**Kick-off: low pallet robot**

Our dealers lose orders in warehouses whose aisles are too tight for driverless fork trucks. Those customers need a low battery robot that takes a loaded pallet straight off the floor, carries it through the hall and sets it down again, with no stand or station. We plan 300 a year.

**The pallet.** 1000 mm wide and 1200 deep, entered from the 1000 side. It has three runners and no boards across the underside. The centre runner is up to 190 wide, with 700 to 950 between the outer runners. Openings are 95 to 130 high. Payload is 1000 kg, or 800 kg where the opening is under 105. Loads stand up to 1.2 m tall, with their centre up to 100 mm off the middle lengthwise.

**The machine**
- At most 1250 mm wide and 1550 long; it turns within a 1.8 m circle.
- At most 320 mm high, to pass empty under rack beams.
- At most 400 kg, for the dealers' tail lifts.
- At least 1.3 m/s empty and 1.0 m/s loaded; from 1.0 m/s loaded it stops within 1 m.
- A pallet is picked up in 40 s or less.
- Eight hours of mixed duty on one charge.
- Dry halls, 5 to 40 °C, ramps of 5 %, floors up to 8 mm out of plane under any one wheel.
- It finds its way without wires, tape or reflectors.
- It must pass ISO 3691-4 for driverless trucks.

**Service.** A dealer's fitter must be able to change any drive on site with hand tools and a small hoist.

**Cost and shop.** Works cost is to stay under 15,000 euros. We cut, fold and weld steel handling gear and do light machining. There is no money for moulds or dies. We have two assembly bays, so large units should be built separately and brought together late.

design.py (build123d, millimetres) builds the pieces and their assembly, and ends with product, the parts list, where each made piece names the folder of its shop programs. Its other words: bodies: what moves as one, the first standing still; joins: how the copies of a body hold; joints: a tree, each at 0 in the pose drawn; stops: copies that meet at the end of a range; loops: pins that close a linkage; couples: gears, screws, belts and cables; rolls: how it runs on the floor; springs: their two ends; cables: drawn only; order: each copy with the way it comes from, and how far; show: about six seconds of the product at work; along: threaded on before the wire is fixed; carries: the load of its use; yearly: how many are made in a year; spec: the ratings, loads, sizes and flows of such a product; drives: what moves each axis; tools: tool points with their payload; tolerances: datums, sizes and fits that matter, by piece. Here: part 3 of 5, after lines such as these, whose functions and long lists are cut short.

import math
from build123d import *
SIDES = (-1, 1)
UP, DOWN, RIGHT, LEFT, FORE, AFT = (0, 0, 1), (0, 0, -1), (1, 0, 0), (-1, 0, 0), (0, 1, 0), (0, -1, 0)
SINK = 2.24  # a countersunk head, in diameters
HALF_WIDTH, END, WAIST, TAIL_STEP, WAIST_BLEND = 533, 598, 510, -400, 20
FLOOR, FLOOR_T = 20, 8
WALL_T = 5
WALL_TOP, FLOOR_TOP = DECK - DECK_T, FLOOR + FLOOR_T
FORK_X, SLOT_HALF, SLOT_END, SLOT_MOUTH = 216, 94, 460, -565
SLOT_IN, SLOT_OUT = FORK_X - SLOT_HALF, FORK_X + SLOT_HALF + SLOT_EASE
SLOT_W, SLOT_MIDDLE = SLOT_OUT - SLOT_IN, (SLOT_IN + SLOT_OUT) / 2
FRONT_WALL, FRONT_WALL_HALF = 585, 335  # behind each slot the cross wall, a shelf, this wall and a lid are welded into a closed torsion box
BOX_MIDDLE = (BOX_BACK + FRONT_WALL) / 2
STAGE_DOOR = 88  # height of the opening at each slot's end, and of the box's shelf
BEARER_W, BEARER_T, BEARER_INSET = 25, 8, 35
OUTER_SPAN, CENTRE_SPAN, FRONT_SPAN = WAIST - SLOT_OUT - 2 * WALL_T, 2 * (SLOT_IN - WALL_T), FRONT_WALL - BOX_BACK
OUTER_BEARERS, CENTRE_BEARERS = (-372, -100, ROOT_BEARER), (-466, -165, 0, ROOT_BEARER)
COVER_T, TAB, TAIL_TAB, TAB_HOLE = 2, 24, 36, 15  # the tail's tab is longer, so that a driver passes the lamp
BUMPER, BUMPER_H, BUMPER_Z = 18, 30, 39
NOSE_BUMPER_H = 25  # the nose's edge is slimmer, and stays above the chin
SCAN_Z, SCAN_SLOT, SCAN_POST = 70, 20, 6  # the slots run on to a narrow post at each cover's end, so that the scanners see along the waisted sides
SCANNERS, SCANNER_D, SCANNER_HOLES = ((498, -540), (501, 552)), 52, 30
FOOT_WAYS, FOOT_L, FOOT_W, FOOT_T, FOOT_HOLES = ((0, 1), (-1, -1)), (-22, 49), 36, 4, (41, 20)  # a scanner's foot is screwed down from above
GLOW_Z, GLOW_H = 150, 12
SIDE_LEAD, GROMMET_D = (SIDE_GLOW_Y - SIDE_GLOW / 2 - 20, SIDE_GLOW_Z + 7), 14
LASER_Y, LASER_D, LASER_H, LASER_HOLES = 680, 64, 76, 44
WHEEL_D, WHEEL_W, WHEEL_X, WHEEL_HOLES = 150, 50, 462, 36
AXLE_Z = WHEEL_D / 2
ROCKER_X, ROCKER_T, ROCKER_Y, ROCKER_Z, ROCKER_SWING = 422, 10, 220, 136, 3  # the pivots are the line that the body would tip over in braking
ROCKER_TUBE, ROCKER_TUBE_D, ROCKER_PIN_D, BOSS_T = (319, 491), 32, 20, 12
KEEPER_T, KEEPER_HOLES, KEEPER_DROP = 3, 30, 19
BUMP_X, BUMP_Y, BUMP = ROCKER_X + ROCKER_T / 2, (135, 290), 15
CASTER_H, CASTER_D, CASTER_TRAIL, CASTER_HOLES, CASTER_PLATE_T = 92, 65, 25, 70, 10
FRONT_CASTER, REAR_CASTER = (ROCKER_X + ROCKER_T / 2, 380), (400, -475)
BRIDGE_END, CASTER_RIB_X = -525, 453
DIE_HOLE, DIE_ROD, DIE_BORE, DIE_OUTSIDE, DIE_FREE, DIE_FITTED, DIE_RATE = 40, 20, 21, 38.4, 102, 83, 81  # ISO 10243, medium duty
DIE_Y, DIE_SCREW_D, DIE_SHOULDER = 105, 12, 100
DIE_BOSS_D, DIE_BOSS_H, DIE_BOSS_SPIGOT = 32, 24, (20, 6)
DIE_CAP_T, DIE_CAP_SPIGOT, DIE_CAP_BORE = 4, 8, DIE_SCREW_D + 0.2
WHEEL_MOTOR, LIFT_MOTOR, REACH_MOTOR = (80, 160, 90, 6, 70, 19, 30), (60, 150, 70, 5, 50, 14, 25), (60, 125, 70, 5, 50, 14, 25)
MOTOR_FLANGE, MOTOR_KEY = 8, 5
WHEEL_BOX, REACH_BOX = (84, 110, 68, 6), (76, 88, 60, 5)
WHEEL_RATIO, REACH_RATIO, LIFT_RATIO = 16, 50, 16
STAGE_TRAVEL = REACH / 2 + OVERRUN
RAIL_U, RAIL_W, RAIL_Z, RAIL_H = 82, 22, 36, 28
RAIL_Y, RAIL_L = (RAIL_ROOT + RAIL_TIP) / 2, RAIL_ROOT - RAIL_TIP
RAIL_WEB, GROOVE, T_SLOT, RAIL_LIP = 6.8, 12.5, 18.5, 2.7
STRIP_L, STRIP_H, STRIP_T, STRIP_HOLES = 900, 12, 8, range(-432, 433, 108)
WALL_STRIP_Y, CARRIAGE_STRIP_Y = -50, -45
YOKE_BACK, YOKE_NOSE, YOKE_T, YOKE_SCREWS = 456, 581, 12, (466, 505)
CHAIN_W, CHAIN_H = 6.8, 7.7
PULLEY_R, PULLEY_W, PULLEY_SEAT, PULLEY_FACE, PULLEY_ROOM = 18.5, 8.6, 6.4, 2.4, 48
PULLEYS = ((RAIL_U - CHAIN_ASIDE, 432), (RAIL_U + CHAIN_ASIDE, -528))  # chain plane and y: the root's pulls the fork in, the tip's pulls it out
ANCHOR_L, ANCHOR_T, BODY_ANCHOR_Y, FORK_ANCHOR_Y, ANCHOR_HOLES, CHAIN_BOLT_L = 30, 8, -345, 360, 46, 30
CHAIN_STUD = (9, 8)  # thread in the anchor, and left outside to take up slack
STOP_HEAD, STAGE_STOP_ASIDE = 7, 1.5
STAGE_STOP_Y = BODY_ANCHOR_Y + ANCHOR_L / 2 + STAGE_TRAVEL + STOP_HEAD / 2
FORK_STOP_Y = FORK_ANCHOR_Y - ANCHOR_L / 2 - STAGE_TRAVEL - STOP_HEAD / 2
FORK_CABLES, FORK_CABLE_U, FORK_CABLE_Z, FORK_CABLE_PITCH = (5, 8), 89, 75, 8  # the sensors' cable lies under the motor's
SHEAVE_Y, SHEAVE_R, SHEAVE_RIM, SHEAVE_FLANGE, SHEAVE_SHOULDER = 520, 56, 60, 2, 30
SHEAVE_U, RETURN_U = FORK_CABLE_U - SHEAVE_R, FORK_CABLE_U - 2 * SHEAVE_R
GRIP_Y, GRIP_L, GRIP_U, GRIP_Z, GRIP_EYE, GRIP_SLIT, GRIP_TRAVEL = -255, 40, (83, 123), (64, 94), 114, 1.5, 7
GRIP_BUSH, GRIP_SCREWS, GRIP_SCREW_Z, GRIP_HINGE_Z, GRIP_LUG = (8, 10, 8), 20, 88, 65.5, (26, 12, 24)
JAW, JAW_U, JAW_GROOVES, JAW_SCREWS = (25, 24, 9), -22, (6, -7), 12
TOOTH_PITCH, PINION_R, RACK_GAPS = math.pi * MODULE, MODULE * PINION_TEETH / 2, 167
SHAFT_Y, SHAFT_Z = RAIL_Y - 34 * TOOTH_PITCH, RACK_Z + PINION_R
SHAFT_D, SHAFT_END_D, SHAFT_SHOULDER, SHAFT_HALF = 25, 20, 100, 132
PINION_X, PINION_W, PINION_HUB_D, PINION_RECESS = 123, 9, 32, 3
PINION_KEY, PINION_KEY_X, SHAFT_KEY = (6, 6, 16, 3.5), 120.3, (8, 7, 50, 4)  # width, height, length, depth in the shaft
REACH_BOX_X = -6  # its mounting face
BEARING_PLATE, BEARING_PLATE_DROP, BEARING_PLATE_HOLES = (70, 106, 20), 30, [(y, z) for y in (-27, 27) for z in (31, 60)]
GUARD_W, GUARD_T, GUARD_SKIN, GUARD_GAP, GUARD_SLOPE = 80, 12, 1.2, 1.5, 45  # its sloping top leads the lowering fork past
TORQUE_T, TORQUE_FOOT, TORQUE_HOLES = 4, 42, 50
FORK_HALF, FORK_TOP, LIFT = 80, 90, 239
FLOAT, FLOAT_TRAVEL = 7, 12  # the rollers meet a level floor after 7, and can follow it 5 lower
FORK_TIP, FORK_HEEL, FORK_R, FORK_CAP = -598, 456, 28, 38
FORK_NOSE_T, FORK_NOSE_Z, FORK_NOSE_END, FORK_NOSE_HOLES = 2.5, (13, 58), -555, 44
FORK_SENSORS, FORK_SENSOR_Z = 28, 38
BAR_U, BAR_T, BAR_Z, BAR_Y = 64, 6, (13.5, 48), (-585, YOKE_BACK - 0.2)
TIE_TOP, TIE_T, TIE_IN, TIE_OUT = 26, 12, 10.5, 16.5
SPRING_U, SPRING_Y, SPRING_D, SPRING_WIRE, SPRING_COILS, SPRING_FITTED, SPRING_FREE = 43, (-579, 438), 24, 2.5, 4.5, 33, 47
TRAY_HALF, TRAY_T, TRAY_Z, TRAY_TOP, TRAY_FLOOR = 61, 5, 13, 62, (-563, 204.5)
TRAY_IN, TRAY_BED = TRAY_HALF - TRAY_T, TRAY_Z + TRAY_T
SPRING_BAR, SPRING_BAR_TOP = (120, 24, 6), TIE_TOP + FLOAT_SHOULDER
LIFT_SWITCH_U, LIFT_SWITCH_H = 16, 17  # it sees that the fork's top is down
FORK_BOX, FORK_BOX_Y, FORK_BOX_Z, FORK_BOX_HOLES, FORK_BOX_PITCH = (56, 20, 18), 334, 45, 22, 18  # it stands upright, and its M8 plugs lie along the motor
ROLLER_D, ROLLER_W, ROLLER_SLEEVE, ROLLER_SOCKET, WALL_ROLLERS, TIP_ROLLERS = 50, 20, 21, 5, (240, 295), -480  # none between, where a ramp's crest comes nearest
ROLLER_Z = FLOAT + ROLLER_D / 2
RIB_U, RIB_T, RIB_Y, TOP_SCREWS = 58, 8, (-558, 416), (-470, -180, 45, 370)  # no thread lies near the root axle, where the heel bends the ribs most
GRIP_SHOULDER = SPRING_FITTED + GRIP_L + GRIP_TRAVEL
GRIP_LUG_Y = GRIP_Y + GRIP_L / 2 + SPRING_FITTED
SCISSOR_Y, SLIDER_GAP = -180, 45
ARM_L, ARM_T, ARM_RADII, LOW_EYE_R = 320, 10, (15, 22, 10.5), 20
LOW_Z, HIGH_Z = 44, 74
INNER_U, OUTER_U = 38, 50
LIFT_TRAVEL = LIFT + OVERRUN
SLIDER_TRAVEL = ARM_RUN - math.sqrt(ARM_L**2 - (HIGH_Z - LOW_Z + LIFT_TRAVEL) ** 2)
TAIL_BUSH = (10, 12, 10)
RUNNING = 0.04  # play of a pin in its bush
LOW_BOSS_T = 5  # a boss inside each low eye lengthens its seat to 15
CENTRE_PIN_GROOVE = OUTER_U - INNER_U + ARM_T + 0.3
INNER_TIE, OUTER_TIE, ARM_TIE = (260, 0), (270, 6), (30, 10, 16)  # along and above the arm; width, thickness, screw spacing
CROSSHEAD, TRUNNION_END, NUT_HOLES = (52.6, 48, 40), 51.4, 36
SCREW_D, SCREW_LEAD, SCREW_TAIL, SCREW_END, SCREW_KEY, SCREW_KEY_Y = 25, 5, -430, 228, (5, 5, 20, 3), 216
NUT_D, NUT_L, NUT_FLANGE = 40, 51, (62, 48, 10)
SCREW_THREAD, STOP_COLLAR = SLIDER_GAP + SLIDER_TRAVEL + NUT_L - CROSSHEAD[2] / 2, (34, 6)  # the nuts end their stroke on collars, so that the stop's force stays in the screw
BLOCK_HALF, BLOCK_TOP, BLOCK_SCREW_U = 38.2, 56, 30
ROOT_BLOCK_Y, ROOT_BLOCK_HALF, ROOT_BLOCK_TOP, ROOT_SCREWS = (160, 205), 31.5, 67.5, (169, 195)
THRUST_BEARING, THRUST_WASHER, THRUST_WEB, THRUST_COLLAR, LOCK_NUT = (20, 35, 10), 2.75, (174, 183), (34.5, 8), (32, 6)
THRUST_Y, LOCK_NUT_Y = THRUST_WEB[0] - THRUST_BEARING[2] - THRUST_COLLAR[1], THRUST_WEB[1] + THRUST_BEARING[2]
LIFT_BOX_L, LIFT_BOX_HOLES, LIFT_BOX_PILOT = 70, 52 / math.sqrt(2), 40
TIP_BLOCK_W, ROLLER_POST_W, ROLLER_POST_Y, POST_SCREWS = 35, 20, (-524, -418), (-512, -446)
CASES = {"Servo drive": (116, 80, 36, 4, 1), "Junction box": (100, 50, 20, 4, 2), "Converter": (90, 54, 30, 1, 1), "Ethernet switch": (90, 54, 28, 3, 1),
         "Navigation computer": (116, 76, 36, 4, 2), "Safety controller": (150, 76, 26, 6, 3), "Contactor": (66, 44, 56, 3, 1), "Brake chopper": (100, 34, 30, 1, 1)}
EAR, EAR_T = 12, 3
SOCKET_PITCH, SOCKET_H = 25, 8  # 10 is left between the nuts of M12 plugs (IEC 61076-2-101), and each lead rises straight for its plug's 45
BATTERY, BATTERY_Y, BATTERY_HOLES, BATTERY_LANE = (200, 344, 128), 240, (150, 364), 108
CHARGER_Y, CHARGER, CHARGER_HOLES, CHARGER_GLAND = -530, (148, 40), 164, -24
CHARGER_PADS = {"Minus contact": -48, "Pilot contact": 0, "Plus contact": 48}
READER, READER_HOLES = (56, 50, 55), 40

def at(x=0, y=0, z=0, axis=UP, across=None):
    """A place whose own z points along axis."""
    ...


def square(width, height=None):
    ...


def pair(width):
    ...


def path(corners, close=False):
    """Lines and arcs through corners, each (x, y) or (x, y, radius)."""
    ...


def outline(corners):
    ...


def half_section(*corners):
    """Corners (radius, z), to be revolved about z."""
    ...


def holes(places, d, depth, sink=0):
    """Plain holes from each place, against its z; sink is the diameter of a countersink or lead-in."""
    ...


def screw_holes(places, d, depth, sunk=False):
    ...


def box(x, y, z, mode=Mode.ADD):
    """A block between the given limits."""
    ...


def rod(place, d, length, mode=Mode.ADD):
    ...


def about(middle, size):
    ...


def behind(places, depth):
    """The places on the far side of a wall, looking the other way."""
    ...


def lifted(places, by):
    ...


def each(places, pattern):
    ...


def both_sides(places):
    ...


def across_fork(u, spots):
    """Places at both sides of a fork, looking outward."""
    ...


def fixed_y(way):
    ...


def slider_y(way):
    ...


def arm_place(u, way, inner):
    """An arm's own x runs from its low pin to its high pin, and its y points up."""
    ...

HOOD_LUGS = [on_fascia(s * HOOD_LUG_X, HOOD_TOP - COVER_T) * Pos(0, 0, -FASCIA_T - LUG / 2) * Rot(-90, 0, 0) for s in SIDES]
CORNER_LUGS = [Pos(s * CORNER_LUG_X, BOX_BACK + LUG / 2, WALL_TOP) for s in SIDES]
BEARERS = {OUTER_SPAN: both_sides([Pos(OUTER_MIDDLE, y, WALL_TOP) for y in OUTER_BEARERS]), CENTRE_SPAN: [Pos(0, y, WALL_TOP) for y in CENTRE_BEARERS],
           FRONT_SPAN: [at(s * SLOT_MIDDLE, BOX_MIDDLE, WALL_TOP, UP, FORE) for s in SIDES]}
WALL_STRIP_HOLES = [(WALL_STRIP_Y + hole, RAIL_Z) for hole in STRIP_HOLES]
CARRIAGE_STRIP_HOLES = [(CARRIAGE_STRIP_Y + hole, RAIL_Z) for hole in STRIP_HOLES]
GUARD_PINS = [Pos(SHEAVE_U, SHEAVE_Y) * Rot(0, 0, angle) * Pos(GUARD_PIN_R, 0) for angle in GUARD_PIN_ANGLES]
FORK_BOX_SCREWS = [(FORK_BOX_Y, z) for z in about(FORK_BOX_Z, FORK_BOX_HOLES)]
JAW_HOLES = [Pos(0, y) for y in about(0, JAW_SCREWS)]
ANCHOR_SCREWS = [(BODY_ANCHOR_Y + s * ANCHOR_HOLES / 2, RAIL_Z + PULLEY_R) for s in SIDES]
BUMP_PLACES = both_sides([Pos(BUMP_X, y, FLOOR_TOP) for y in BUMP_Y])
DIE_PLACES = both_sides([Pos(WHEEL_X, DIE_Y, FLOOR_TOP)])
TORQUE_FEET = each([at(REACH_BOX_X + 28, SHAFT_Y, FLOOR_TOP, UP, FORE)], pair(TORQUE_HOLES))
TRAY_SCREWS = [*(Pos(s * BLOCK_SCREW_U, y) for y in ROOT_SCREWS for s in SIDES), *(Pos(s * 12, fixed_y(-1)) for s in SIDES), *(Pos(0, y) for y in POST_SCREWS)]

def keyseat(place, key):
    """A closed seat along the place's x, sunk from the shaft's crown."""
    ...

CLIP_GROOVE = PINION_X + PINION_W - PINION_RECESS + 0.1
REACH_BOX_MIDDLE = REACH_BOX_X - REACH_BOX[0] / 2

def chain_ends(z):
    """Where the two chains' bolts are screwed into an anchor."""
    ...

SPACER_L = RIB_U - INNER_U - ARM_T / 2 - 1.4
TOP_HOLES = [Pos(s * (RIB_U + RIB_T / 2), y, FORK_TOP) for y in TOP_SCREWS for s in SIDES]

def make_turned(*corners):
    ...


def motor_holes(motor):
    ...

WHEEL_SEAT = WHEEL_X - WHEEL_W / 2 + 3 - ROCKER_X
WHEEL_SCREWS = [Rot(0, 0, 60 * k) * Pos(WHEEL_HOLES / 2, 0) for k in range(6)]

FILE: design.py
def make_lift_output():
    with BuildPart() as output:
        revolve(half_section((7, 2), (12.5, 2), (12.5, -28.1), (23, -28.1), (23, -37.9), (0, -37.9), (0, -25), (7, -25)), Axis.Z)
        box(about(0, SCREW_KEY[0]), (0, 9.3), (-25, 2), Mode.SUBTRACT)
    return output.part


def make_ball_screw():
    """Along z, which is the robot's y: tail journal, left-hand and right-hand thread between their stop collars, shank, bearing journal, lock nut's thread, drive end."""
    r, journal, step = SCREW_D / 2, THRUST_BEARING[0] / 2, LOCK_NUT_Y + LOCK_NUT[1] + 1
    tail = SCISSOR_Y - SCREW_THREAD - STOP_COLLAR[1]
    with BuildPart() as screw:
        revolve(half_section((0, SCREW_TAIL), (4.5, SCREW_TAIL), (4.98, SCREW_TAIL + 0.5), (4.98, tail), (r, tail), (r, SCISSOR_Y - 5), (10, SCISSOR_Y - 4), (10, SCISSOR_Y + 4),
                             (r, SCISSOR_Y + 5), (r, THRUST_Y), (journal, THRUST_Y), (journal, step), (6.99, step), (6.99, SCREW_END), (0, SCREW_END)), Axis.Z)
        for y in (tail, SCISSOR_Y + SCREW_THREAD):
            rod(Pos(0, 0, y), *STOP_COLLAR)
        keyseat(at(0, 6.99, SCREW_KEY_Y, FORE, UP), SCREW_KEY)
    return screw.part


def make_ball_nut():
    """The flange seats on z = 0 and the body points to +z."""
    flange, flats, thickness = NUT_FLANGE
    with BuildPart() as nut:
        rod(Pos(0, 0, -thickness), flange, thickness)
        box(about(0, flange), about(0, flats), (-thickness, 0), Mode.INTERSECT)
        rod(Pos(), NUT_D, NUT_L)
        rod(Pos(0, 0, -thickness), SCREW_D + 0.1, NUT_L + thickness, Mode.SUBTRACT)
        screw_holes([Rot(0, 0, a) * Pos(NUT_HOLES / math.sqrt(2), 0) for a in (0, 45, 135, 180, 225, 315)], 6, thickness)
    return nut.part


def make_caster_top():
    with BuildPart() as top:
        with BuildSketch():
            RectangleRounded(CASTER_HOLES + 20, CASTER_HOLES + 20, 10)
        extrude(amount=-8)
        revolve(half_section((0, -8), (10, -8), (10, -14), (16, -14), (16, -18), (0, -18)), Axis.Z)
        holes(square(CASTER_HOLES), 8, 8)
    return top.part


CASTER_AXLE = at(0, -CASTER_TRAIL, CASTER_D / 2 - CASTER_H, RIGHT)


def make_caster_fork():
    axle = CASTER_D / 2 - CASTER_H
    with BuildPart() as fork:
        revolve(half_section((10.1, -8.1), (40, -8.1), (40, -22, 3), (0, -22), (0, -18.1), (16.1, -18.1), (16.1, -13.9), (10.1, -13.9)), Axis.Z)
        with BuildSketch(Plane.YZ):
            add(outline([(30, -21), (-36, -21), (-CASTER_TRAIL - 16, axle - 16, 12), (-CASTER_TRAIL + 14, axle - 16, 12)]))
        extrude(amount=5.8, both=True)
        rod(CASTER_AXLE * Pos(0, 0, -6), 12.1, 12, Mode.SUBTRACT)
    return fork.part


def make_caster_wheels():
    r = CASTER_D / 2
    half = [(6, 6), (r, 6, 3), (r, 32, 3), (r - 8, 32), (r - 9, 29), (0, 29)]
    return make_turned(*half, *[(c[0], -c[1], *c[2:]) for c in reversed(half)])


def make_roller_hub():
    """A key in its free end holds it while it is screwed tight."""
    with BuildPart() as hub:
        revolve(half_section((4, 0), (9, 0), (9, 5), (11, 5), (11, 17), (9, 17), (9, ROLLER_SLEEVE), (4, ROLLER_SLEEVE)), Axis.Z)
        with BuildSketch(Plane.XY.offset(ROLLER_SLEEVE)):
            RegularPolygon(5, 6, major_radius=False)
        extrude(amount=-ROLLER_SOCKET, mode=Mode.SUBTRACT)
    return hub.part


def make_roller_tread():
    top = ROLLER_SLEEVE
    return make_turned((9.1, top - ROLLER_W), (ROLLER_D / 2, top - ROLLER_W, 2), (ROLLER_D / 2, top, 2), (9.1, top), (9.1, 17.1), (11.1, 17.1), (11.1, 4.9), (9.1, 4.9))


def make_pulley_hub():
    return make_turned((3.3, 0), (7.5, 0), (7.5, 2), (9, 2), (9, 5), (7.5, 5), (7.5, PULLEY_W), (SINK * 3, PULLEY_W), (SINK * 3, PULLEY_SEAT), (3.3, PULLEY_SEAT - SINK * 3 + 3.3))


def make_pulley():
    """The chain runs between its flange and the rail's web."""
    tread, rim, flange = PULLEY_R - CHAIN_H / 2, PULLEY_R + 1, CHAIN_W + 0.7
    return make_turned((7.6, 0.3), (tread, 0.3), (tread, flange), (rim, flange), (rim, PULLEY_W), (7.6, PULLEY_W), (7.6, 5.1), (9.1, 5.1), (9.1, 1.9), (7.6, 1.9))


def make_chain_bolt():
    """The stud swivels in its clevis; screwed in by its flats, it sets the chain's tension."""
    inside, outside = CHAIN_STUD
    with BuildPart() as bolt:
        revolve(half_section((0, -inside), (2.5, -inside), (2.5, outside), (3.5, outside), (3.5, CHAIN_BOLT_L - 2), (2.5, CHAIN_BOLT_L), (0, CHAIN_BOLT_L)), Axis.Z)
        for s in SIDES:
            box((2.5 * s, 4 * s), about(0, 7), (outside + 1, outside + 7), Mode.SUBTRACT)
        box(about(0, 2.8), about(0, 7), (CHAIN_BOLT_L - 9, CHAIN_BOLT_L), Mode.SUBTRACT)
    return bolt.part


def make_rubber_stop():
    return make_turned((0, -7), (2, -7), (2, 0), (BUMP / 2, 0), (BUMP / 2, BUMP, 3), (0, BUMP))


# ---- Bought: electrics ----
def make_grommet():
    r = GROMMET_D / 2
    return make_turned((r - 2, 1.2), (r + 1.5, 1.2), (r + 1.5, 0), (r, 0), (r, -WALL_T), (r + 0.8, -WALL_T), (r - 0.5, -WALL_T - 2), (r - 2, -WALL_T - 2))


def sockets(name):
    """A list of places for each row."""
    height, columns, rows = CASES[name][2:]
    return [[Pos((k - (columns - 1) / 2) * SOCKET_PITCH, (row - (rows - 1) / 2) * SOCKET_PITCH, height) for k in range(columns)] for row in range(rows)]


def make_case(name):
    length, width, height, _, rows = CASES[name]
    with BuildPart() as case:
        box(about(0, length + 2 * EAR), about(0, width), (0, EAR_T))
        box(about(0, length), about(0, width), (EAR_T, height))
        for y in range(rows * SOCKET_PITCH // 2, width // 2 - 4, 7):  # cooling fins
            for s in SIDES:
                box(about(0, length), (s * y, s * (y + 4)), (height - 6, height), Mode.SUBTRACT)
        for socket in sum(sockets(name), []):
            rod(socket, 13, SOCKET_H)
        screw_holes(lifted(pair(length + EAR), EAR_T), 4, EAR_T)
    return case.part


FORK_BOX_SOCKETS = [at(k * FORK_BOX_PITCH, FORK_BOX[1] / 2, FORK_BOX[2] / 2, FORE) for k in (-1, 0, 1)]


def make_fork_box():
    length, height, depth = FORK_BOX
    with BuildPart() as case:
        box(about(0, length), about(0, height), (0, depth))
        for socket in FORK_BOX_SOCKETS:
            rod(socket, 9, SOCKET_H)
        holes(behind(pair(FORK_BOX_HOLES), 0), 4, 10)
    return case.part


BATTERY_POLES = [at(x, BATTERY[1] / 2, 92, FORE) for x in (-45, 45)]
BATTERY_SWITCH = at(-33, BATTERY[1] / 2, 64, FORE)  # socket of its protection board's on-off input
BATTERY_DATA = at(50, -BATTERY[1] / 2, 76, AFT)


def make_battery():
    width, length, height = BATTERY
    with BuildPart() as battery:
        box(about(0, width), about(0, length), (0, height))
        fillet(battery.edges().filter_by(Axis.Y).group_by(Axis.Z)[-1], 6)
        box(about(0, width - 20), about(0, BATTERY_HOLES[1] + 18), (0, 4))
        for pole in BATTERY_POLES:
            rod(pole, 20, 12)
        for socket in (BATTERY_SWITCH, BATTERY_DATA):
            rod(socket, 13, SOCKET_H)
        screw_holes(lifted(square(*BATTERY_HOLES), 4), 6, 4)
    return battery.part


def make_charging_contact():
    """A pad with its post and terminal head; z = 0 is the floor plate's top."""
    with BuildPart() as contact:
        with BuildSketch(Plane.XY.offset(-FLOOR_T)):
            RectangleRounded(36, 32, 3)
        extrude(amount=-4)
        rod(Pos(0, 0, -FLOOR_T), 8, FLOOR_T + EAR_T)
        rod(Pos(0, 0, EAR_T), 14, 5)
    return contact.part


def make_charging_block():
    contact = make_charging_contact()
    with BuildPart() as block:
        with BuildSketch():
            RectangleRounded(*CHARGER, 4)
        extrude(amount=-FLOOR_T - 1)
        box(about(0, CHARGER_HOLES + 14), about(0, CHARGER[1] + 8), (0, EAR_T))
        rod(Pos(CHARGER_GLAND, 0, EAR_T), 18, 12)
        add([Pos(x, 0) * contact for x in CHARGER_PADS.values()], mode=Mode.SUBTRACT)
        screw_holes(lifted(pair(CHARGER_HOLES), EAR_T), 4, EAR_T)
    return block.part

def make_scanner():
    r, window = SCANNER_D / 2, SCAN_Z - FLOOR_TOP - FOOT_T
    with BuildPart() as scanner:
        revolve(half_section((0, 0), (r, 0), (r, window - 12), (r - 3, window - 12), (r - 1, window + 11), (r, window + 11), (r, window + 16, 2), (7, window + 16), (7, window + 22), (0, window + 22)), Axis.Z)
        holes(behind(pair(SCANNER_HOLES), 0), 4, 10)
    return scanner.part


def make_mapping_laser():
    r = LASER_D / 2
    with BuildPart() as laser:
        revolve(half_section((0, -12), (7, -12), (7, 0), (r, 0), (r, 28), (r - 3, 30), (r, LASER_H - 6), (r, LASER_H, 2), (0, LASER_H)), Axis.Z)
        holes(behind(pair(LASER_HOLES), 0), 4, 10)
    return laser.part


def make_code_reader():
    with BuildPart() as reader:
        with BuildSketch():
            RectangleRounded(*READER[:2], 6)
        extrude(amount=15 - READER[2])
        rod(Pos(0, 0, -READER[2]), 44, 15)  # lens and ring lamp
        holes(pair(READER_HOLES), 4, 10)
    return reader.part


def make_bezel_unit(size, bezel, depth, spots):
    """A display or camera that goes into its window from outside."""
    with BuildPart() as unit:
        with BuildSketch():
            RectangleRounded(*size, 3)
        extrude(amount=-depth)
        with BuildSketch():
            RectangleRounded(*bezel, 5)
        extrude(amount=2)
        screw_holes(lifted(spots, 2), 3, 2)
    return unit.part


def make_glass(size):
    with BuildPart() as glass:
        with BuildSketch(Plane.XY.offset(2)):
            RectangleRounded(size[0] - 4, size[1] - 6, 2)
        extrude(amount=0.6)
    return glass.part


def make_panel_unit(head, rise, thread, depth):
    """A button, sensor or sounder with a threaded barrel; its head seats on z = 0."""
    r = thread / 2
    return make_turned((0, -depth), (r - 1, -depth), (r - 1, -14), (r, -14), (r, 0), (head / 2, 0), (head / 2, rise - 1), (head / 2 - 1, rise), (r - 2, rise), (r - 2.3, rise - 0.5), (0, rise - 0.5))


def make_stop_head():
    return make_turned((0, 5.5), (8, 5.5), (8, 11), (15, 11), (15, 21, 6), (0, 22))


def make_profile(section, run, spots=()):
    """A length of safety edge or light strip along a piece of the skin; the section is (outward, up)."""
    wire = path(run)
    way = wire.tangent_at(0)
    with BuildPart() as profile:
        sweep(Plane(wire.position_at(0), x_dir=(way.Y, -way.X, 0), z_dir=-way) * outline(section), wire)
        if spots:
            holes(behind([Pos(0, 0, -BUMPER_Z) * p for p in spots], 0), 4, 10)
    return profile.part


EDGE_SECTION, NOSE_EDGE_SECTION = ([(0, -h / 2), (BUMPER, -h / 2, 10), (BUMPER, h / 2, 10), (0, h / 2)] for h in (BUMPER_H, NOSE_BUMPER_H))
GLOW_HALF = [(-COVER_T - 3, 9), (-COVER_T, 9), (-COVER_T, GLOW_H / 2 - 0.3), (1, GLOW_H / 2 - 0.3, 1.5)]
GLOW_SECTION = GLOW_HALF + [(c[0], -c[1], *c[2:]) for c in reversed(GLOW_HALF)]
SIDE_GLOW_SECTION = [(0, -5), (7, -5, 3), (7, 5, 3), (0, 5)]


# ---- Where each copy sits, what it moves with, and how it gets there ----
PLACES, BODIES, JOINS, ORDER = {}, {"body": []}, [], []
JOINTS, STOPS, LOOPS, COUPLES, SPRINGS, DRIVES = [], [], [], [], [], []
HANDS = dict(zip(SIDES, ("left", "right")))
SCREW_KINDS = {"Cap screw": "ISO4762", "Button screw": "ISO7380", "Sunk screw": "ISO10642"}


def xyz(v):
    return [round(c, 4) for c in (v.position if isinstance(v, Location) else v)]


def fit(piece, places, body="body"):
    """Sets copies of a piece on a body, and gives their names."""
    known = PLACES.setdefault(piece, [])
    names = [f"{piece}-{len(known) + k + 1}" for k in range(len(places))]
    known += places
    BODIES.setdefault(body, []).extend(names)
    return names


def place_of(name):
    piece, number = name.rsplit("-", 1)
    return PLACES[piece][int(number) - 1]


def put(names, way=UP, travel=200):
    return [{"put": names, "from": xyz(way), "travel": travel}]


def lead(names, *moves):
    """A way in of several moves, given from the place outward."""
    return [{"put": names, "path": [xyz(move) for move in moves]}]


def push(names, travel=40, way=1):
    """Steps that bring each copy in along its own z."""
    ways = {}
    for name in names:
        ways.setdefault(tuple(xyz(Plane(place_of(name)).z_dir * way)), []).append(name)
    return [step for axis, group in ways.items() for step in put(group, axis, travel)]


def screws(piece, places, body="body"):
    return push(fit(piece, places, body), int(piece.rsplit("x", 1)[1]) + 4)


def bench(name, steps, way=UP, travel=200):
    """A group that is built aside, and the step that brings it in."""
    ORDER.append({"group": name, "steps": steps})
    return put(["@" + name], way, travel)


def join(how, names, *others):
    JOINS.extend([name, other, how] for name in names for other in others)
    return names


def joint(name, kind, on, place, axis, limits=None, **more):
    """The moving body has the joint's name."""
    JOINTS.append({"name": name, "type": kind, "on": on, "moves": name, "at": xyz(place), "axis": xyz(axis), **({"range": limits} if limits else {}), **more})


def stop(name, value, *between):
    STOPS.append({"joint": name, "at": value, "between": list(between)})


def turned_over(s):
    return Rot(0, 90 - 90 * s, 0)


def turned_round(s):
    return Rot(0, 0, 90 - 90 * s)


def panel_unit(piece, places, wall, body="body", head=None, then=()):
    """It goes in from outside, and its nut from inside."""
    steps = push(fit(piece, places, body) + (fit(head, places, body) if head else []), 50)
    for place in behind(places, wall):
        steps += lead(fit("Sensor nut" if "sensor" in piece else "Panel nut", [place], body), Plane(place).z_dir * 35, *then)
    return steps


def frame_steps():
    walls = lambda x: [Pos(-x - WALL_T, 0, 0), Pos(x, 0, 0)]
    floor = fit("Floor plate", [Pos()])
    cross, front = fit("Cross wall", [Pos(0, SLOT_END, 0)]), fit("Front wall", [Pos(0, FRONT_WALL, 0)])
    centre, slot, side = fit("Centre wall", walls(SLOT_IN - WALL_T)), fit("Slot wall", walls(SLOT_OUT)), fit("Side wall", walls(WAIST - WALL_T))
    ribs, fascia = fit("Box rib", walls(SLOT_IN - WALL_T) + walls(SLOT_OUT)), fit("Nose fascia", [Pos()])
    bulkheads = fit("Tail bulkhead", [Pos(s * (SLOT_OUT + WALL_T), TAIL_STEP + WALL_T / 2) * turned_round(s) for s in SIDES])
    bridges, caster_ribs = fit("Caster bridge", [Pos(0, 0, CASTER_H + CASTER_PLATE_T / 2) * turned_over(s) for s in SIDES]), fit("Caster rib", walls(CASTER_RIB_X))
    bosses = fit("Pivot boss", both_sides([at(WAIST - WALL_T - BOSS_T, ROCKER_Y, ROCKER_Z, LEFT)]))
    outer, middle = fit("Outer bearer", BEARERS[OUTER_SPAN]), fit("Centre bearer", BEARERS[CENTRE_SPAN])
    root_bearers = [outer[len(OUTER_BEARERS) - 1], outer[-1], middle[-1]]
    ahead = fit("Box lid", [Pos(0, 0, WALL_TOP - BEARER_T / 2) * turned_over(s) for s in SIDES])
    shelves = fit("Box shelf", [Pos(s * SLOT_MIDDLE, BOX_MIDDLE, STAGE_DOOR) for s in SIDES])
    grip_lugs = fit("Grip lug", [at(s * (FORK_X + GRIP_EYE), GRIP_LUG_Y, FORK_CABLE_Z, AFT, (s, 0, 0)) for s in SIDES])
    corner_lugs, hood_lugs = fit("Deck lug", CORNER_LUGS), fit("Deck lug", HOOD_LUGS)
    spring_bosses = fit("Spring boss", DIE_PLACES)
    join("weld", cross + front + centre + slot + side + ribs + fascia + bulkheads + spring_bosses, *floor)
    join("weld", centre + slot + side + corner_lugs + root_bearers, *cross)
    join("weld", ribs + shelves + ahead, *cross, *front)
    join("weld", middle, *centre)
    join("weld", hood_lugs, *fascia)
    for k in (0, 1):
        join("weld", [bulkheads[k], *outer[k * len(OUTER_BEARERS):(k + 1) * len(OUTER_BEARERS)]], slot[k], side[k])
        join("weld", [bridges[k]], slot[k], bulkheads[k], caster_ribs[k])
        join("weld", [caster_ribs[k]], bulkheads[k])
        join("weld", [bosses[k]], side[k])
        join("weld", [shelves[k], ahead[k]], ribs[k], ribs[k + 2])
        join("weld", [grip_lugs[k]], slot[k])
    steps = [{"put": floor}]
    for names in (cross + front + fascia + spring_bosses, centre + slot + side + ribs, bulkheads, bridges + bosses + shelves + grip_lugs, caster_ribs, outer + middle + ahead + corner_lugs + hood_lugs):
        steps += put(names)
    for piece, x, way in (("Hook strip", SLOT_IN, 1), ("Guide strip", SLOT_OUT, -1)):
        on_wall = lambda spots: both_sides([at(x, y, z, (way, 0, 0)) for y, z in spots])
        steps += push(fit(piece, on_wall([(WALL_STRIP_Y, RAIL_Z)]))) + screws("Sunk screw M4x12", lifted(on_wall(WALL_STRIP_HOLES), STRIP_T))
    return steps + put(fit("Rubber stop", BUMP_PLACES))


def caster_steps(name, on, x, y):
    top = Pos(x, y, CASTER_H)
    joint(name + " swivel", "hinge", on, top, UP)
    joint(name + " caster", "hinge", name + " swivel", top * CASTER_AXLE, LEFT)
    unit = fit("Caster top", [top], on) + fit("Caster fork", [top], name + " swivel") + fit("Caster wheels", [top * CASTER_AXLE], name + " caster")
    return put(unit, DOWN, 110) + screws("Cap screw M8x20", each([top * Pos(0, 0, CASTER_PLATE_T)], square(CASTER_HOLES)), on)


def motor_steps(kind, motor, place, on, follows, ratio, output, drive):
    """A servo on its gearbox, whose input hub is keyed to the motor's shaft."""
    name, hub = drive["joint"] + " rotor", f"{kind} gearbox input-{len(PLACES[kind + ' gearbox input'])}"
    parts = fit(kind + " motor", [place], on) + fit(kind + " rotor", [place], name)
    joint(name, "hinge", on, place, Plane(place).z_dir)
    COUPLES.append({"follows": name, "drive": follows, "ratio": ratio, "between": [hub, output], "unit": True})
    DRIVES.append({**drive, "by": parts, "brake": True})
    return push(parts, 50, -1) + screws("Cap screw M6x20" if motor[3] == 6 else "Cap screw M5x20", behind(each([place], motor_holes(motor)), MOTOR_FLANGE), on)


def rocker_steps(s):
    rocker, wheel, out = HANDS[s] + " rocker", HANDS[s] + " wheel", (s, 0, 0)
    on_axle = lambda x: at(s * x, 0, AXLE_Z, out)
    on_pivot = lambda x, way=s: at(s * x, ROCKER_Y, ROCKER_Z, (way, 0, 0))
    face, seat = on_axle(ROCKER_X), on_axle(ROCKER_X + WHEEL_SEAT)
    motor = at(s * (ROCKER_X - WHEEL_BOX[0] / 2), WHEEL_BOX[1], AXLE_Z, AFT)
    joint(rocker, "hinge", "body", on_pivot(ROCKER_X), RIGHT, [-ROCKER_SWING, ROCKER_SWING], holds_by="load")
    joint(wheel, "hinge", rocker, on_axle(WHEEL_X), LEFT)
    plate = fit("Rocker plate", [Pos(s * (ROCKER_X + ROCKER_T / 2), 0, 0)], rocker)
    for value, k in ((ROCKER_SWING, 1), (-ROCKER_SWING, 2)):
        stop(rocker, value, *plate, f"Rubber stop-{s + 1 + k}")
    tube = join("weld", fit("Rocker tube", [on_pivot(sum(ROCKER_TUBE) / 2)], rocker), *plate)
    steps = [{"put": plate}] + push(tube) + put(join("weld", fit("Caster plate", [Pos(s * FRONT_CASTER[0], FRONT_CASTER[1], CASTER_H)], rocker), *plate), DOWN, 40)
    steps[1]["travel"] = 130
    boss = DIE_PLACES[(s + 1) // 2] * Pos(0, 0, DIE_BOSS_H)
    cap = boss * Pos(0, 0, DIE_SHOULDER - DIE_CAP_T)
    pocket = cap * Pos(0, 0, -DIE_FITTED)
    steps += put(join("weld", fit("Spring seat", [pocket * turned_round(s)], rocker), *plate), out, 40)
    steps += push(join("press", fit("Rocker bush", [on_pivot(ROCKER_TUBE[0], -s), on_pivot(ROCKER_TUBE[1])], rocker), *tube))
    steps += caster_steps(HANDS[s] + " front", rocker, s * FRONT_CASTER[0], FRONT_CASTER[1])
    output = fit("Wheel gearbox output", [face], wheel)
    geared = [{"put": fit("Wheel gearbox", [face], rocker) + output + fit("Wheel gearbox input", [motor], wheel + " rotor")}]
    geared += motor_steps("Wheel", WHEEL_MOTOR, motor, rocker, wheel, WHEEL_RATIO, *output, {"joint": wheel, "rated": 36, "peak": 105, "speed": 1146})
    steps += bench(wheel + " drive", geared, (-s, 0, 0), 130) + screws("Cap screw M6x20", each([on_axle(ROCKER_X + ROCKER_T)], square(WHEEL_BOX[2])), rocker)
    steps += put(fit("Wheel hub", [seat], wheel) + fit("Wheel tyre", [seat], wheel), out, 70) + screws("Cap screw M6x20", lifted(each([seat], WHEEL_SCREWS), 10), wheel)
    keeper = at(s * SLOT_OUT, ROCKER_Y, ROCKER_Z - KEEPER_DROP, (-s, 0, 0))
    steps = bench(rocker, steps) + lead(fit("Rocker pin", [on_pivot(SLOT_OUT)]), (-s * 400, 0, 0), (0, 0, 100))
    steps += lead(fit("Keeper", [keeper]), (0, 0, -5), (-s * 30, 0, 0))
    steps += screws("Button screw M5x8", lifted(each([keeper], pair(KEEPER_HOLES)), KEEPER_T))
    spring = fit("Rocker spring", [pocket], rocker)
    SPRINGS.append({"copy": spring[0], "from": [rocker, xyz(pocket)], "to": ["body", xyz(cap)]})
    # With the wheel hanging, the screw's thread starts while the spring is still free, and draws it down until the shoulder seats
    return steps + put(spring, UP, 110) + put(fit("Spring cap", [cap]), UP, 40) + put(fit("Spring screw", [boss]), UP, 140)


def roller(name, tray, place):
    joint(name, "hinge", tray, place, LEFT)
    return fit("Roller hub", [place], tray) + fit("Roller", [place], name)


def scissor_steps(s, way, fork):
    """One scissor: arms with their bushes, pins and ties."""
    hand, end = HANDS[s], "root" if way > 0 else "tip"
    inner, outer, slider, lift, tray = (f"{hand} {end} inner arms", f"{hand} {end} outer arms", f"{hand} {end} slider", hand + " lift", hand + " float")
    middle, swing = (fixed_y(way) + slider_y(way)) / 2, math.degrees(math.asin((HIGH_Z - LOW_Z + LIFT_TRAVEL) / ARM_L) - math.asin((HIGH_Z - LOW_Z) / ARM_L))
    point = lambda y, z: fork * Pos(0, y, z)
    joint(outer, "hinge", tray, point(fixed_y(way), LOW_Z), (-way, 0, 0), [0, swing])
    joint(inner, "hinge", lift, point(fixed_y(way), HIGH_Z), (way, 0, 0), [0, swing])
    LOOPS.extend([{"between": [inner, outer], "at": xyz(point(middle, (LOW_Z + HIGH_Z) / 2)), "axis": RIGHT}, {"between": [slider, inner], "at": xyz(point(slider_y(way), LOW_Z)), "axis": RIGHT},
                  {"between": [lift, outer], "at": xyz(point(slider_y(way), HIGH_Z)), "axis": RIGHT, "type": "slot", "along": FORE}])
    steps = []
    for body, u, tie in ((inner, INNER_U, INNER_TIE), (outer, OUTER_U, OUTER_TIE)):
        is_inner, centre = body == inner, fork * arm_place(0, way, body == inner)
        for t in SIDES:
            place = fork * arm_place(t * u, way, is_inner)
            face = lambda x, facing: at(*(place * Pos(x, 0)).position + Vector(facing * ARM_T / 2, 0, 0), (facing, 0, 0))
            arm = fit("Inner arm" if is_inner else "Outer arm", [place], body)
            welded = fit("Arm boss" if is_inner else "Centre pin", [face(ARM_L / 2, -t)], body) + fit("Low boss", [face(0, -t)], body)
            pressed, screwed = fit("Low bush", lifted([face(0, -t)], LOW_BOSS_T), body), []
            if is_inner:
                pressed += fit("Mid bush", [face(ARM_L / 2, t)], body) + fit("High bush", [face(ARM_L, t)], body)
            else:
                screwed = push(fit("Cam follower", [face(ARM_L, t)], body)) + push(fit("Follower nut", [face(ARM_L, -t)], body), 12)
            steps += bench(f"{body} {HANDS[t]}", [{"put": arm}] + push(join("weld", welded, *arm)) + push(join("press", pressed, *arm)) + screwed, (t, 0, 0), 50)
            if not is_inner:
                clip = fit("Shaft clip", [face(ARM_L / 2, -t) * Pos(0, 0, CENTRE_PIN_GROOVE + 0.05)], body)
                steps += lead(join("snap", clip, welded[0]), (-t * 4, 0, 0), (0, 0, 80))
        steps += put(fit("Inner tie" if is_inner else "Outer tie", [centre * Pos(*tie)], body), UP, 50)
        spots = each([centre * Pos(*tie)], pair(ARM_TIE[2]))
        steps += screws("Sunk screw M5x20", lifted(spots, u + ARM_T / 2) + behind(spots, u + ARM_T / 2), body)
    return steps


def lift_steps(s, fork):
    """The screw with its bearings, gearbox, motor and both scissors, built on the bench."""
    hand = HANDS[s]
    tray, screw, lift = hand + " float", hand + " screw", hand + " lift"
    on_screw = lambda y, way=1: fork * at(0, y, LOW_Z, (0, way, 0), (-way, 0, 0))
    joint(lift, "slide", tray, fork * Pos(0, SCISSOR_Y, FORK_TOP), UP, [0, LIFT_TRAVEL])
    joint(screw, "hinge", tray, on_screw(SCISSOR_Y), FORE)
    shaft, nuts, steps = fit("Ball screw", [on_screw(0)], screw), [], []
    for way in SIDES:
        slider, head = f"{hand} {'root' if way > 0 else 'tip'} slider", on_screw(slider_y(way), way)
        joint(slider, "slide", tray, head, (0, way, 0), [0, SLIDER_TRAVEL])
        nuts += fit("Ball nut", [head * Pos(0, 0, -CROSSHEAD[2] / 2)], slider)
        steps += push(fit("Crosshead", [head], slider), 420) + screws("Cap screw M6x60", lifted(each([head], square(NUT_HOLES)), CROSSHEAD[2] / 2), slider)
        steps += push(fit("Flange nut", behind(each([head], square(NUT_HOLES)), CROSSHEAD[2] / 2 + NUT_FLANGE[2]), slider), 11.5)
    COUPLES.append({"follows": screw, "drive": hand + " root slider", "ratio": 360 / SCREW_LEAD, "between": [*shaft, nuts[1]], "unit": True})
    stop(lift, LIFT_TRAVEL, nuts[1], *shaft)
    gearbox, motor = on_screw(ROOT_BLOCK_Y[1], -1), on_screw(ROOT_BLOCK_Y[1] + LIFT_BOX_L, -1) * Rot(0, 0, 90 * s)
    thrust = lambda y, way: put(fit("Thrust bearing inner", [on_screw(y, way)], screw) + fit("Thrust bearing outer", [on_screw(y, way)], tray), FORE, 90)
    steps = [{"put": shaft + nuts}] + steps + push(fit("Thrust collar", [on_screw(THRUST_Y)], screw), 90) + thrust(THRUST_WEB[0], -1)
    steps += put(fit("Root block", [fork], tray), FORE, 90) + thrust(THRUST_WEB[1], 1) + push(fit("Lock nut", [on_screw(LOCK_NUT_Y)], screw), 60)
    steps += push(fit("Screw key", [fork * at(0, SCREW_KEY_Y, LOW_Z + 6.99 - SCREW_KEY[3], UP, FORE)], screw))
    output = fit("Lift gearbox output", [gearbox], screw)
    steps += put(fit("Lift gearbox", [gearbox], tray) + output + fit("Lift gearbox input", [motor], lift + " rotor"), FORE, 50)
    steps += screws("Cap screw M5x55", each([on_screw(ROOT_BLOCK_Y[0], -1)], square(LIFT_BOX_HOLES)), tray)
    # 36 N m on the screw lifts 3800 N when closed, 5800 N at 15 up and 6700 N at 22 up, where a full pallet is met. The drive has one rating and a mean speed
    steps += motor_steps("Lift", LIFT_MOTOR, motor, tray, screw, -LIFT_RATIO, *output, {"joint": lift, "rated": 5800, "peak": 16000, "speed": 26})
    post = fit("Roller post", [fork], tray)
    post_steps = [{"put": post}] + push(join("press", fit("Tail bush", [on_screw(ROLLER_POST_Y[1] - TAIL_BUSH[2])], tray), *post))
    post_steps += push(fit("Roller rod", [fork * at(25, TIP_ROLLERS, ROLLER_Z, RIGHT)], tray), 60)
    for t, place in zip(SIDES, across_fork(ROLLER_POST_W / 2, [(TIP_ROLLERS, ROLLER_Z)])):
        post_steps += push(roller(f"{hand} tip roller {HANDS[t]}", tray, fork * place))
    steps += bench(hand + " roller post", post_steps, AFT, 40)
    for way in SIDES:
        steps += scissor_steps(s, way, fork)
    return steps + put(fit("Tip block", [fork], tray), DOWN, 60)


def fork_box_place(s):
    return at(s * (FORK_X + TRAY_IN), FORK_BOX_Y, FORK_BOX_Z, (-s, 0, 0), (0, 0, s))


def tray_steps(s, fork):
    hand = HANDS[s]
    tray, lift, on_fork = hand + " float", hand + " lift", lambda places: each([fork], places)
    pan = fit("Tray", [fork], tray)
    sides = join("weld", fit("Tray side", [fork * Pos(t * (TRAY_IN + TRAY_T / 2), 0, 0) for t in SIDES], tray), *pan)
    steps, bar_places = [{"put": pan}] + put(sides, UP, 60), [fork * Pos(0, y, SPRING_BAR_TOP) * turned_round(s) for y in SPRING_Y]
    for y, place in zip(SPRING_Y, bar_places):
        bar = join("weld", fit("Spring bar", [place], tray), *sides)
        steps += put(bar, UP, 20) + put(join("press", fit("Float bush", [fork * Pos(t * SPRING_U, y, TIE_TOP) for t in SIDES], tray), *bar), DOWN, 70)
    for y, where in zip(WALL_ROLLERS, ("root", "heel")):
        for t, place in zip(SIDES, on_fork(across_fork(TRAY_HALF, [(y, ROLLER_Z)]))):
            steps += put(roller(f"{hand} {where} roller {HANDS[t]}", tray, *behind([place], TRAY_T)), UP, 70) + screws("Low screw M8x20", [place], tray)
    steps += bench(lift, lift_steps(s, fork), UP, 80) + push(fit("Pivot pin", on_fork(across_fork(BLOCK_HALF, [(fixed_y(way), LOW_Z) for way in SIDES])), tray))
    steps += screws("Sunk screw M5x16", on_fork(behind(TRAY_SCREWS, -TRAY_Z)), tray)
    steps += put(fit("Fork junction box", [fork_box_place(s)], tray), UP, 70) + screws("Button screw M4x12", [fork * at(s * TRAY_HALF, y, z, (s, 0, 0)) for y, z in FORK_BOX_SCREWS], tray)
    jaw = bar_places[1] * Pos(JAW_U, 0, JAW[2])
    steps += push(fit("Lift switch", [bar_places[1] * Pos(LIFT_SWITCH_U, 0)], tray)) + put(fit("Cable jaw", behind([jaw], 0), tray), UP, 30) + put(fit("Cable jaw", [jaw], tray), UP, 30)
    steps += screws("Sunk screw M4x25", lifted(each([jaw], JAW_HOLES), JAW[2]), tray)
    for way, end in zip(SIDES, ("tip", "root")):
        steps += push(fit("Cam follower", on_fork(across_fork(TRUNNION_END, [(slider_y(way), LOW_Z)])), f"{hand} {end} slider"))
    high = [(fixed_y(way), HIGH_Z) for way in SIDES]
    steps += push(fit("Top axle", [fork * at(0, y, z, RIGHT) for y, z in high], lift), 150) + push(fit("Axle spacer", on_fork(across_fork(RIB_U - 0.2 - SPACER_L, high)), lift))
    for t in SIDES:
        ribs = fit("Top rib", [fork * Pos(t * (RIB_U + RIB_T / 2), 0, 0)], lift)
        steps += put(ribs, (t, 0, 0), 30)
    stop(lift, 0, *ribs, sides[1])
    return steps

def fork_steps(s):
    """Carriage, tray, top and stage: one module, which slides into its slot."""
    hand, fork = HANDS[s], Pos(s * FORK_X, 0, 0)
    stage, carriage, tray, lift = (hand + name for name in (" stage", " carriage", " float", " lift"))
    on_fork, outward = lambda places: each([fork], places), lambda u, y, z, way=1: fork * at(s * u, y, z, (s * way, 0, 0))
    joint(stage, "slide", "body", fork * Pos(0, 0, RAIL_Z), AFT, [0, STAGE_TRAVEL])
    joint(carriage, "slide", stage, fork * Pos(0, 0, RAIL_Z), AFT, [0, STAGE_TRAVEL])
    joint(tray, "slide", carriage, fork * Pos(0, 0, TIE_TOP), UP, [-FLOAT_TRAVEL, 0])
    ties = fit("Carriage tie", [fork * Pos(0, y, TIE_TOP) * turned_round(way) for y, way in zip(SPRING_Y, SIDES)], carriage)
    bars = join("weld", fit("Carriage bar", [fork * Pos(t * (BAR_U + BAR_T / 2), 0, 0) for t in SIDES], carriage), *ties)
    anchors = fit("Fork anchor", [fork * Pos(0, FORK_ANCHOR_Y, RAIL_Z - PULLEY_R) * turned_over(t) for t in SIDES], carriage)
    for anchor, bar in zip(anchors, bars):
        join("weld", [anchor], bar)
    steps = [{"put": bars[:1]}] + put(ties, RIGHT, 20) + put(bars[1:], RIGHT, 20) + put(anchors, DOWN, 20)
    steps += push(fit("Hook strip", on_fork(across_fork(BAR_U + BAR_T, [(CARRIAGE_STRIP_Y, RAIL_Z)])), carriage))
    steps += screws("Sunk screw M4x12", on_fork(across_fork(BAR_U + BAR_T + STRIP_T, CARRIAGE_STRIP_HOLES)), carriage)
    nose = [{"put": fit("Fork nose", [fork], carriage)}] + panel_unit("Fork sensor", each([fork * at(0, FORK_TIP, FORK_SENSOR_Z, AFT)], pair(FORK_SENSORS)), FORK_NOSE_T, carriage)
    steps += bench(hand + " fork nose", nose, AFT, 60) + screws("Button screw M4x10", each([fork * at(0, FORK_TIP, TIE_TOP - TIE_T / 2, AFT)], pair(FORK_NOSE_HOLES)), carriage)
    seats = [fork * Pos(t * SPRING_U, y, TIE_TOP) for y in SPRING_Y for t in SIDES]
    springs = fit("Float spring", seats, carriage)
    SPRINGS.extend({"copy": name, "from": [carriage, xyz(p)], "to": [tray, xyz(p * Pos(0, 0, SPRING_FITTED))]} for name, p in zip(springs, seats))
    guides = fit("Float screw", seats, carriage)
    steps += put(springs, UP, 40) + bench(hand + " tray", tray_steps(s, fork), UP, 80) + put(guides, UP, 70)
    bush = f"Float bush-{len(PLACES['Float bush'])}"
    stop(tray, 0, bush, guides[-1])
    stop(tray, -FLOAT_TRAVEL, bush, ties[-1])
    top = fit("Fork top", [fork], lift)
    tip, heel = fit("Fork tip", [fork * Pos(0, FORK_TIP + FORK_CAP, FORK_TOP)], lift), fit("Fork heel", [fork * Pos(0, FORK_HEEL - FORK_CAP, FORK_TOP) * turned_round(-1)], lift)
    steps += bench(hand + " fork top", [{"put": top}] + put(join("weld", tip + heel, *top), UP, 40), UP, 40) + screws("Sunk screw M4x12", on_fork(TOP_HOLES), lift)
    yoke = fit("Yoke", [fork * Pos(0, 0, RAIL_Z) * turned_over(s)], stage)
    rack = fit("Rack rail", [fork * Pos(-s * RAIL_U, RAIL_Y, RAIL_Z) * turned_round(-s)], stage)
    fork_stop = fit("Cap screw M4x6", [fork * at(-s * RAIL_U, FORK_STOP_Y, RAIL_Z - RAIL_H / 2, DOWN)], stage)
    chain_rail = fit("Chain rail", [fork * Pos(s * RAIL_U, RAIL_Y, RAIL_Z) * turned_over(s)], stage)
    stage_stop = fit("Cap screw M4x6", [fork * Pos(s * (RAIL_U + STAGE_STOP_ASIDE), STAGE_STOP_Y, RAIL_Z + RAIL_H / 2)], stage)
    pulleys = []
    for (_, y), way, end in zip(PULLEYS, SIDES, ("root", "tip")):
        place, name = outward(RAIL_U + way * PULLEY_FACE, y, RAIL_Z, way), f"{hand} {end} pulley"
        joint(name, "hinge", stage, place, RIGHT)
        pulleys.append(push(fit("Pulley hub", [place], stage) + fit("Pulley", [place], name)) + screws("Sunk screw M6x12", lifted([place], PULLEY_SEAT), stage))
    steps += put(rack, FORE, RAIL_L) + push(fork_stop, 12) + bench(hand + " chain rail", [{"put": chain_rail}] + pulleys[0] + push(stage_stop, 12), FORE, RAIL_L) + pulleys[1]
    steps += put(yoke, FORE, 80) + screws("Sunk screw M5x20", on_fork(across_fork(RAIL_U + RAIL_WEB / 2, [(y, RAIL_Z) for y in YOKE_SCREWS])), stage)
    on_yoke = lambda place: fork * Pos(s * place.position.X, place.position.Y, RAIL_Z + YOKE_T / 2)
    sheave = on_yoke(Pos(SHEAVE_U, SHEAVE_Y))
    joint(hand + " sheave", "hinge", stage, sheave, UP)
    steps += put(fit("Guard pin", [*map(on_yoke, GUARD_PINS)], stage), UP, 60) + put(fit("Cable sheave", [sheave], hand + " sheave"), UP, 60) + put(fit("Sheave screw", [sheave], stage), UP, 60)
    bolts = lambda y, z, body: fit("Chain bolt", [fork * at(s * p.position.X, y + p.position.Y, z, Plane(p).z_dir) for p in chain_ends(0)], body)
    steps += push(bolts(FORK_ANCHOR_Y, RAIL_Z - PULLEY_R, carriage), 14)
    anchor = fit("Body anchor", [fork * Pos(0, BODY_ANCHOR_Y, RAIL_Z + PULLEY_R) * turned_over(s)])
    stop(stage, 0, *rack, "Floor plate-1")
    stop(stage, STAGE_TRAVEL, *stage_stop, *anchor)
    stop(carriage, 0, bars[0], *yoke)
    stop(carriage, STAGE_TRAVEL, anchors[(1 - s) // 2], *fork_stop)
    COUPLES.append({"follows": carriage, "drive": stage, "ratio": 1, "cable": True})
    from_prong, wing = ((s * 50, 0, 0), (0, 50, 0), (0, 0, 150)), SLOT_OUT + WALL_T + 8 - FORK_X
    steps = bench(hand + " fork", steps, AFT, 1300) + lead(anchor, *from_prong) + lead(fit("Cap screw M4x12", [outward(wing, y, z) for y, z in ANCHOR_SCREWS]), *from_prong)
    root, tip = bolts(BODY_ANCHOR_Y, RAIL_Z + PULLEY_R, "body")
    return steps + lead([root], (0, 14, 0), (s * 12, 0, 0), (0, 0, 150)) + lead([tip], (0, -14, 0), (s * 3, 0, 0), (0, 0, 150)) + grip_steps(s, fork)


def grip_steps(s, fork):
    """The spring draws the fork's cables taut, which hold it at the middle of its travel."""
    name, wall = HANDS[s] + " cable grip", f"Slot wall-{(s + 3) // 2}"
    seat = fork * at(s * GRIP_EYE, GRIP_LUG_Y, FORK_CABLE_Z, AFT)
    joint(name, "slide", "body", seat, FORE, [-GRIP_TRAVEL, GRIP_TRAVEL], holds_by="load")
    grip, spring, guide = fit("Cable grip", [fork * Pos(0, GRIP_Y, FORK_CABLE_Z) * turned_round(s)], name), fit("Float spring", [seat]), fit("Grip screw", [seat])
    SPRINGS.append({"copy": spring[0], "from": ["body", xyz(seat)], "to": [name, xyz(seat * Pos(0, 0, SPRING_FITTED))]})
    stop(name, -GRIP_TRAVEL, *grip, *guide)
    stop(name, GRIP_TRAVEL, *grip, wall)
    bushes = fit("Grip bush", [fork * at(s * GRIP_EYE, GRIP_Y + way * (GRIP_L / 2 - GRIP_BUSH[2]), FORK_CABLE_Z, (0, way, 0)) for way in SIDES], name)
    clamps = screws("Sunk screw M4x16", [fork * at(s * GRIP_U[0], y, GRIP_SCREW_Z, (-s, 0, 0)) for y in about(GRIP_Y, GRIP_SCREWS)], name)
    ORDER.append({"group": name, "steps": [{"put": grip}] + push(join("press", bushes, *grip), 15) + clamps})
    return lead(["@" + name], (s * 30, 0, 0), (0, 0, 150)) + put(spring, UP, 150) + lead(guide, (0, -GRIP_SHOULDER - 14, 0), (s * 30, 0, 0), (0, 100, 0), (0, 0, 150))


def reach_steps():
    on_shaft = lambda x, s=1, across=None: at(s * x, SHAFT_Y, SHAFT_Z, (s, 0, 0), across or (0, s, 0))
    key = lambda x, d, size: Pos(x, SHAFT_Y, SHAFT_Z + d / 2 - size[3])
    motor = at(REACH_BOX_MIDDLE, SHAFT_Y - REACH_BOX[1], SHAFT_Z, FORE, LEFT)
    joint("reach", "hinge", "body", on_shaft(0), LEFT, [0, math.degrees(STAGE_TRAVEL / PINION_R)])
    shaft, output = fit("Cross shaft", [on_shaft(0, 1, UP)], "reach"), fit("Reach gearbox output", [on_shaft(REACH_BOX_X)], "reach")
    steps = [{"put": shaft}] + push(fit("Shaft key", [key(REACH_BOX_MIDDLE, SHAFT_D - RUNNING, SHAFT_KEY)], "reach"))
    steps += put(fit("Reach gearbox", [on_shaft(REACH_BOX_X, 1, AFT)]) + output + fit("Reach gearbox input", [motor], "reach rotor"), LEFT, 140)
    # The motor's peak would give 160 N m. The gearbox's torque limiter slips at 75: 3100 N on one rack, and 1560 N in one chain
    steps += motor_steps("Reach", REACH_MOTOR, motor, "body", "reach", REACH_RATIO, *output, {"joint": "reach", "rated": 54, "peak": 75, "speed": 360})
    steps += put(fit("Torque bracket", [Pos()]), RIGHT, 160) + screws("Cap screw M5x16", each([on_shaft(REACH_BOX_X + TORQUE_T)], square(REACH_BOX[2])))
    for s in SIDES:
        plate, ring = fit("Bearing plate" if s > 0 else "Loose plate", [on_shaft(SLOT_IN - WALL_T, s)]), [on_shaft(SHAFT_SHOULDER, s)]
        pinion = fit("Pinion", [on_shaft(PINION_X, s, UP)], "reach")
        rings = fit("Shaft bearing outer", ring) + fit("Shaft bearing inner", ring, "reach")
        if s > 0:
            join("press", rings[:1], *plate)
        steps += bench(HANDS[s] + " shaft bearing", [{"put": plate}] + push(rings), (s, 0, 0), 50) + lead(fit("Pinion key", [key(s * PINION_KEY_X, SHAFT_END_D, PINION_KEY)], "reach"), (0, 0, 5), (s * 30, 0, 0))
        steps += push(pinion) + push(join("snap", fit("Shaft clip", [on_shaft(CLIP_GROOVE + 0.05, s)], "reach"), *shaft), 15)
        COUPLES.append({"follows": HANDS[s] + " stage", "drive": "reach", "ratio": math.radians(PINION_R), "between": [f"Rack rail-{(s + 3) // 2}", *pinion]})
    guards = [on_shaft(SLOT_IN, s) for s in SIDES]
    steps = bench("reach drive", steps) + put(fit("Pinion guard", guards)) + screws("Sunk screw M5x25", each(guards, [Pos(*spot, GUARD_T) for spot in BEARING_PLATE_HOLES]))
    return steps + screws("Cap screw M6x12", lifted(TORQUE_FEET, TORQUE_T))
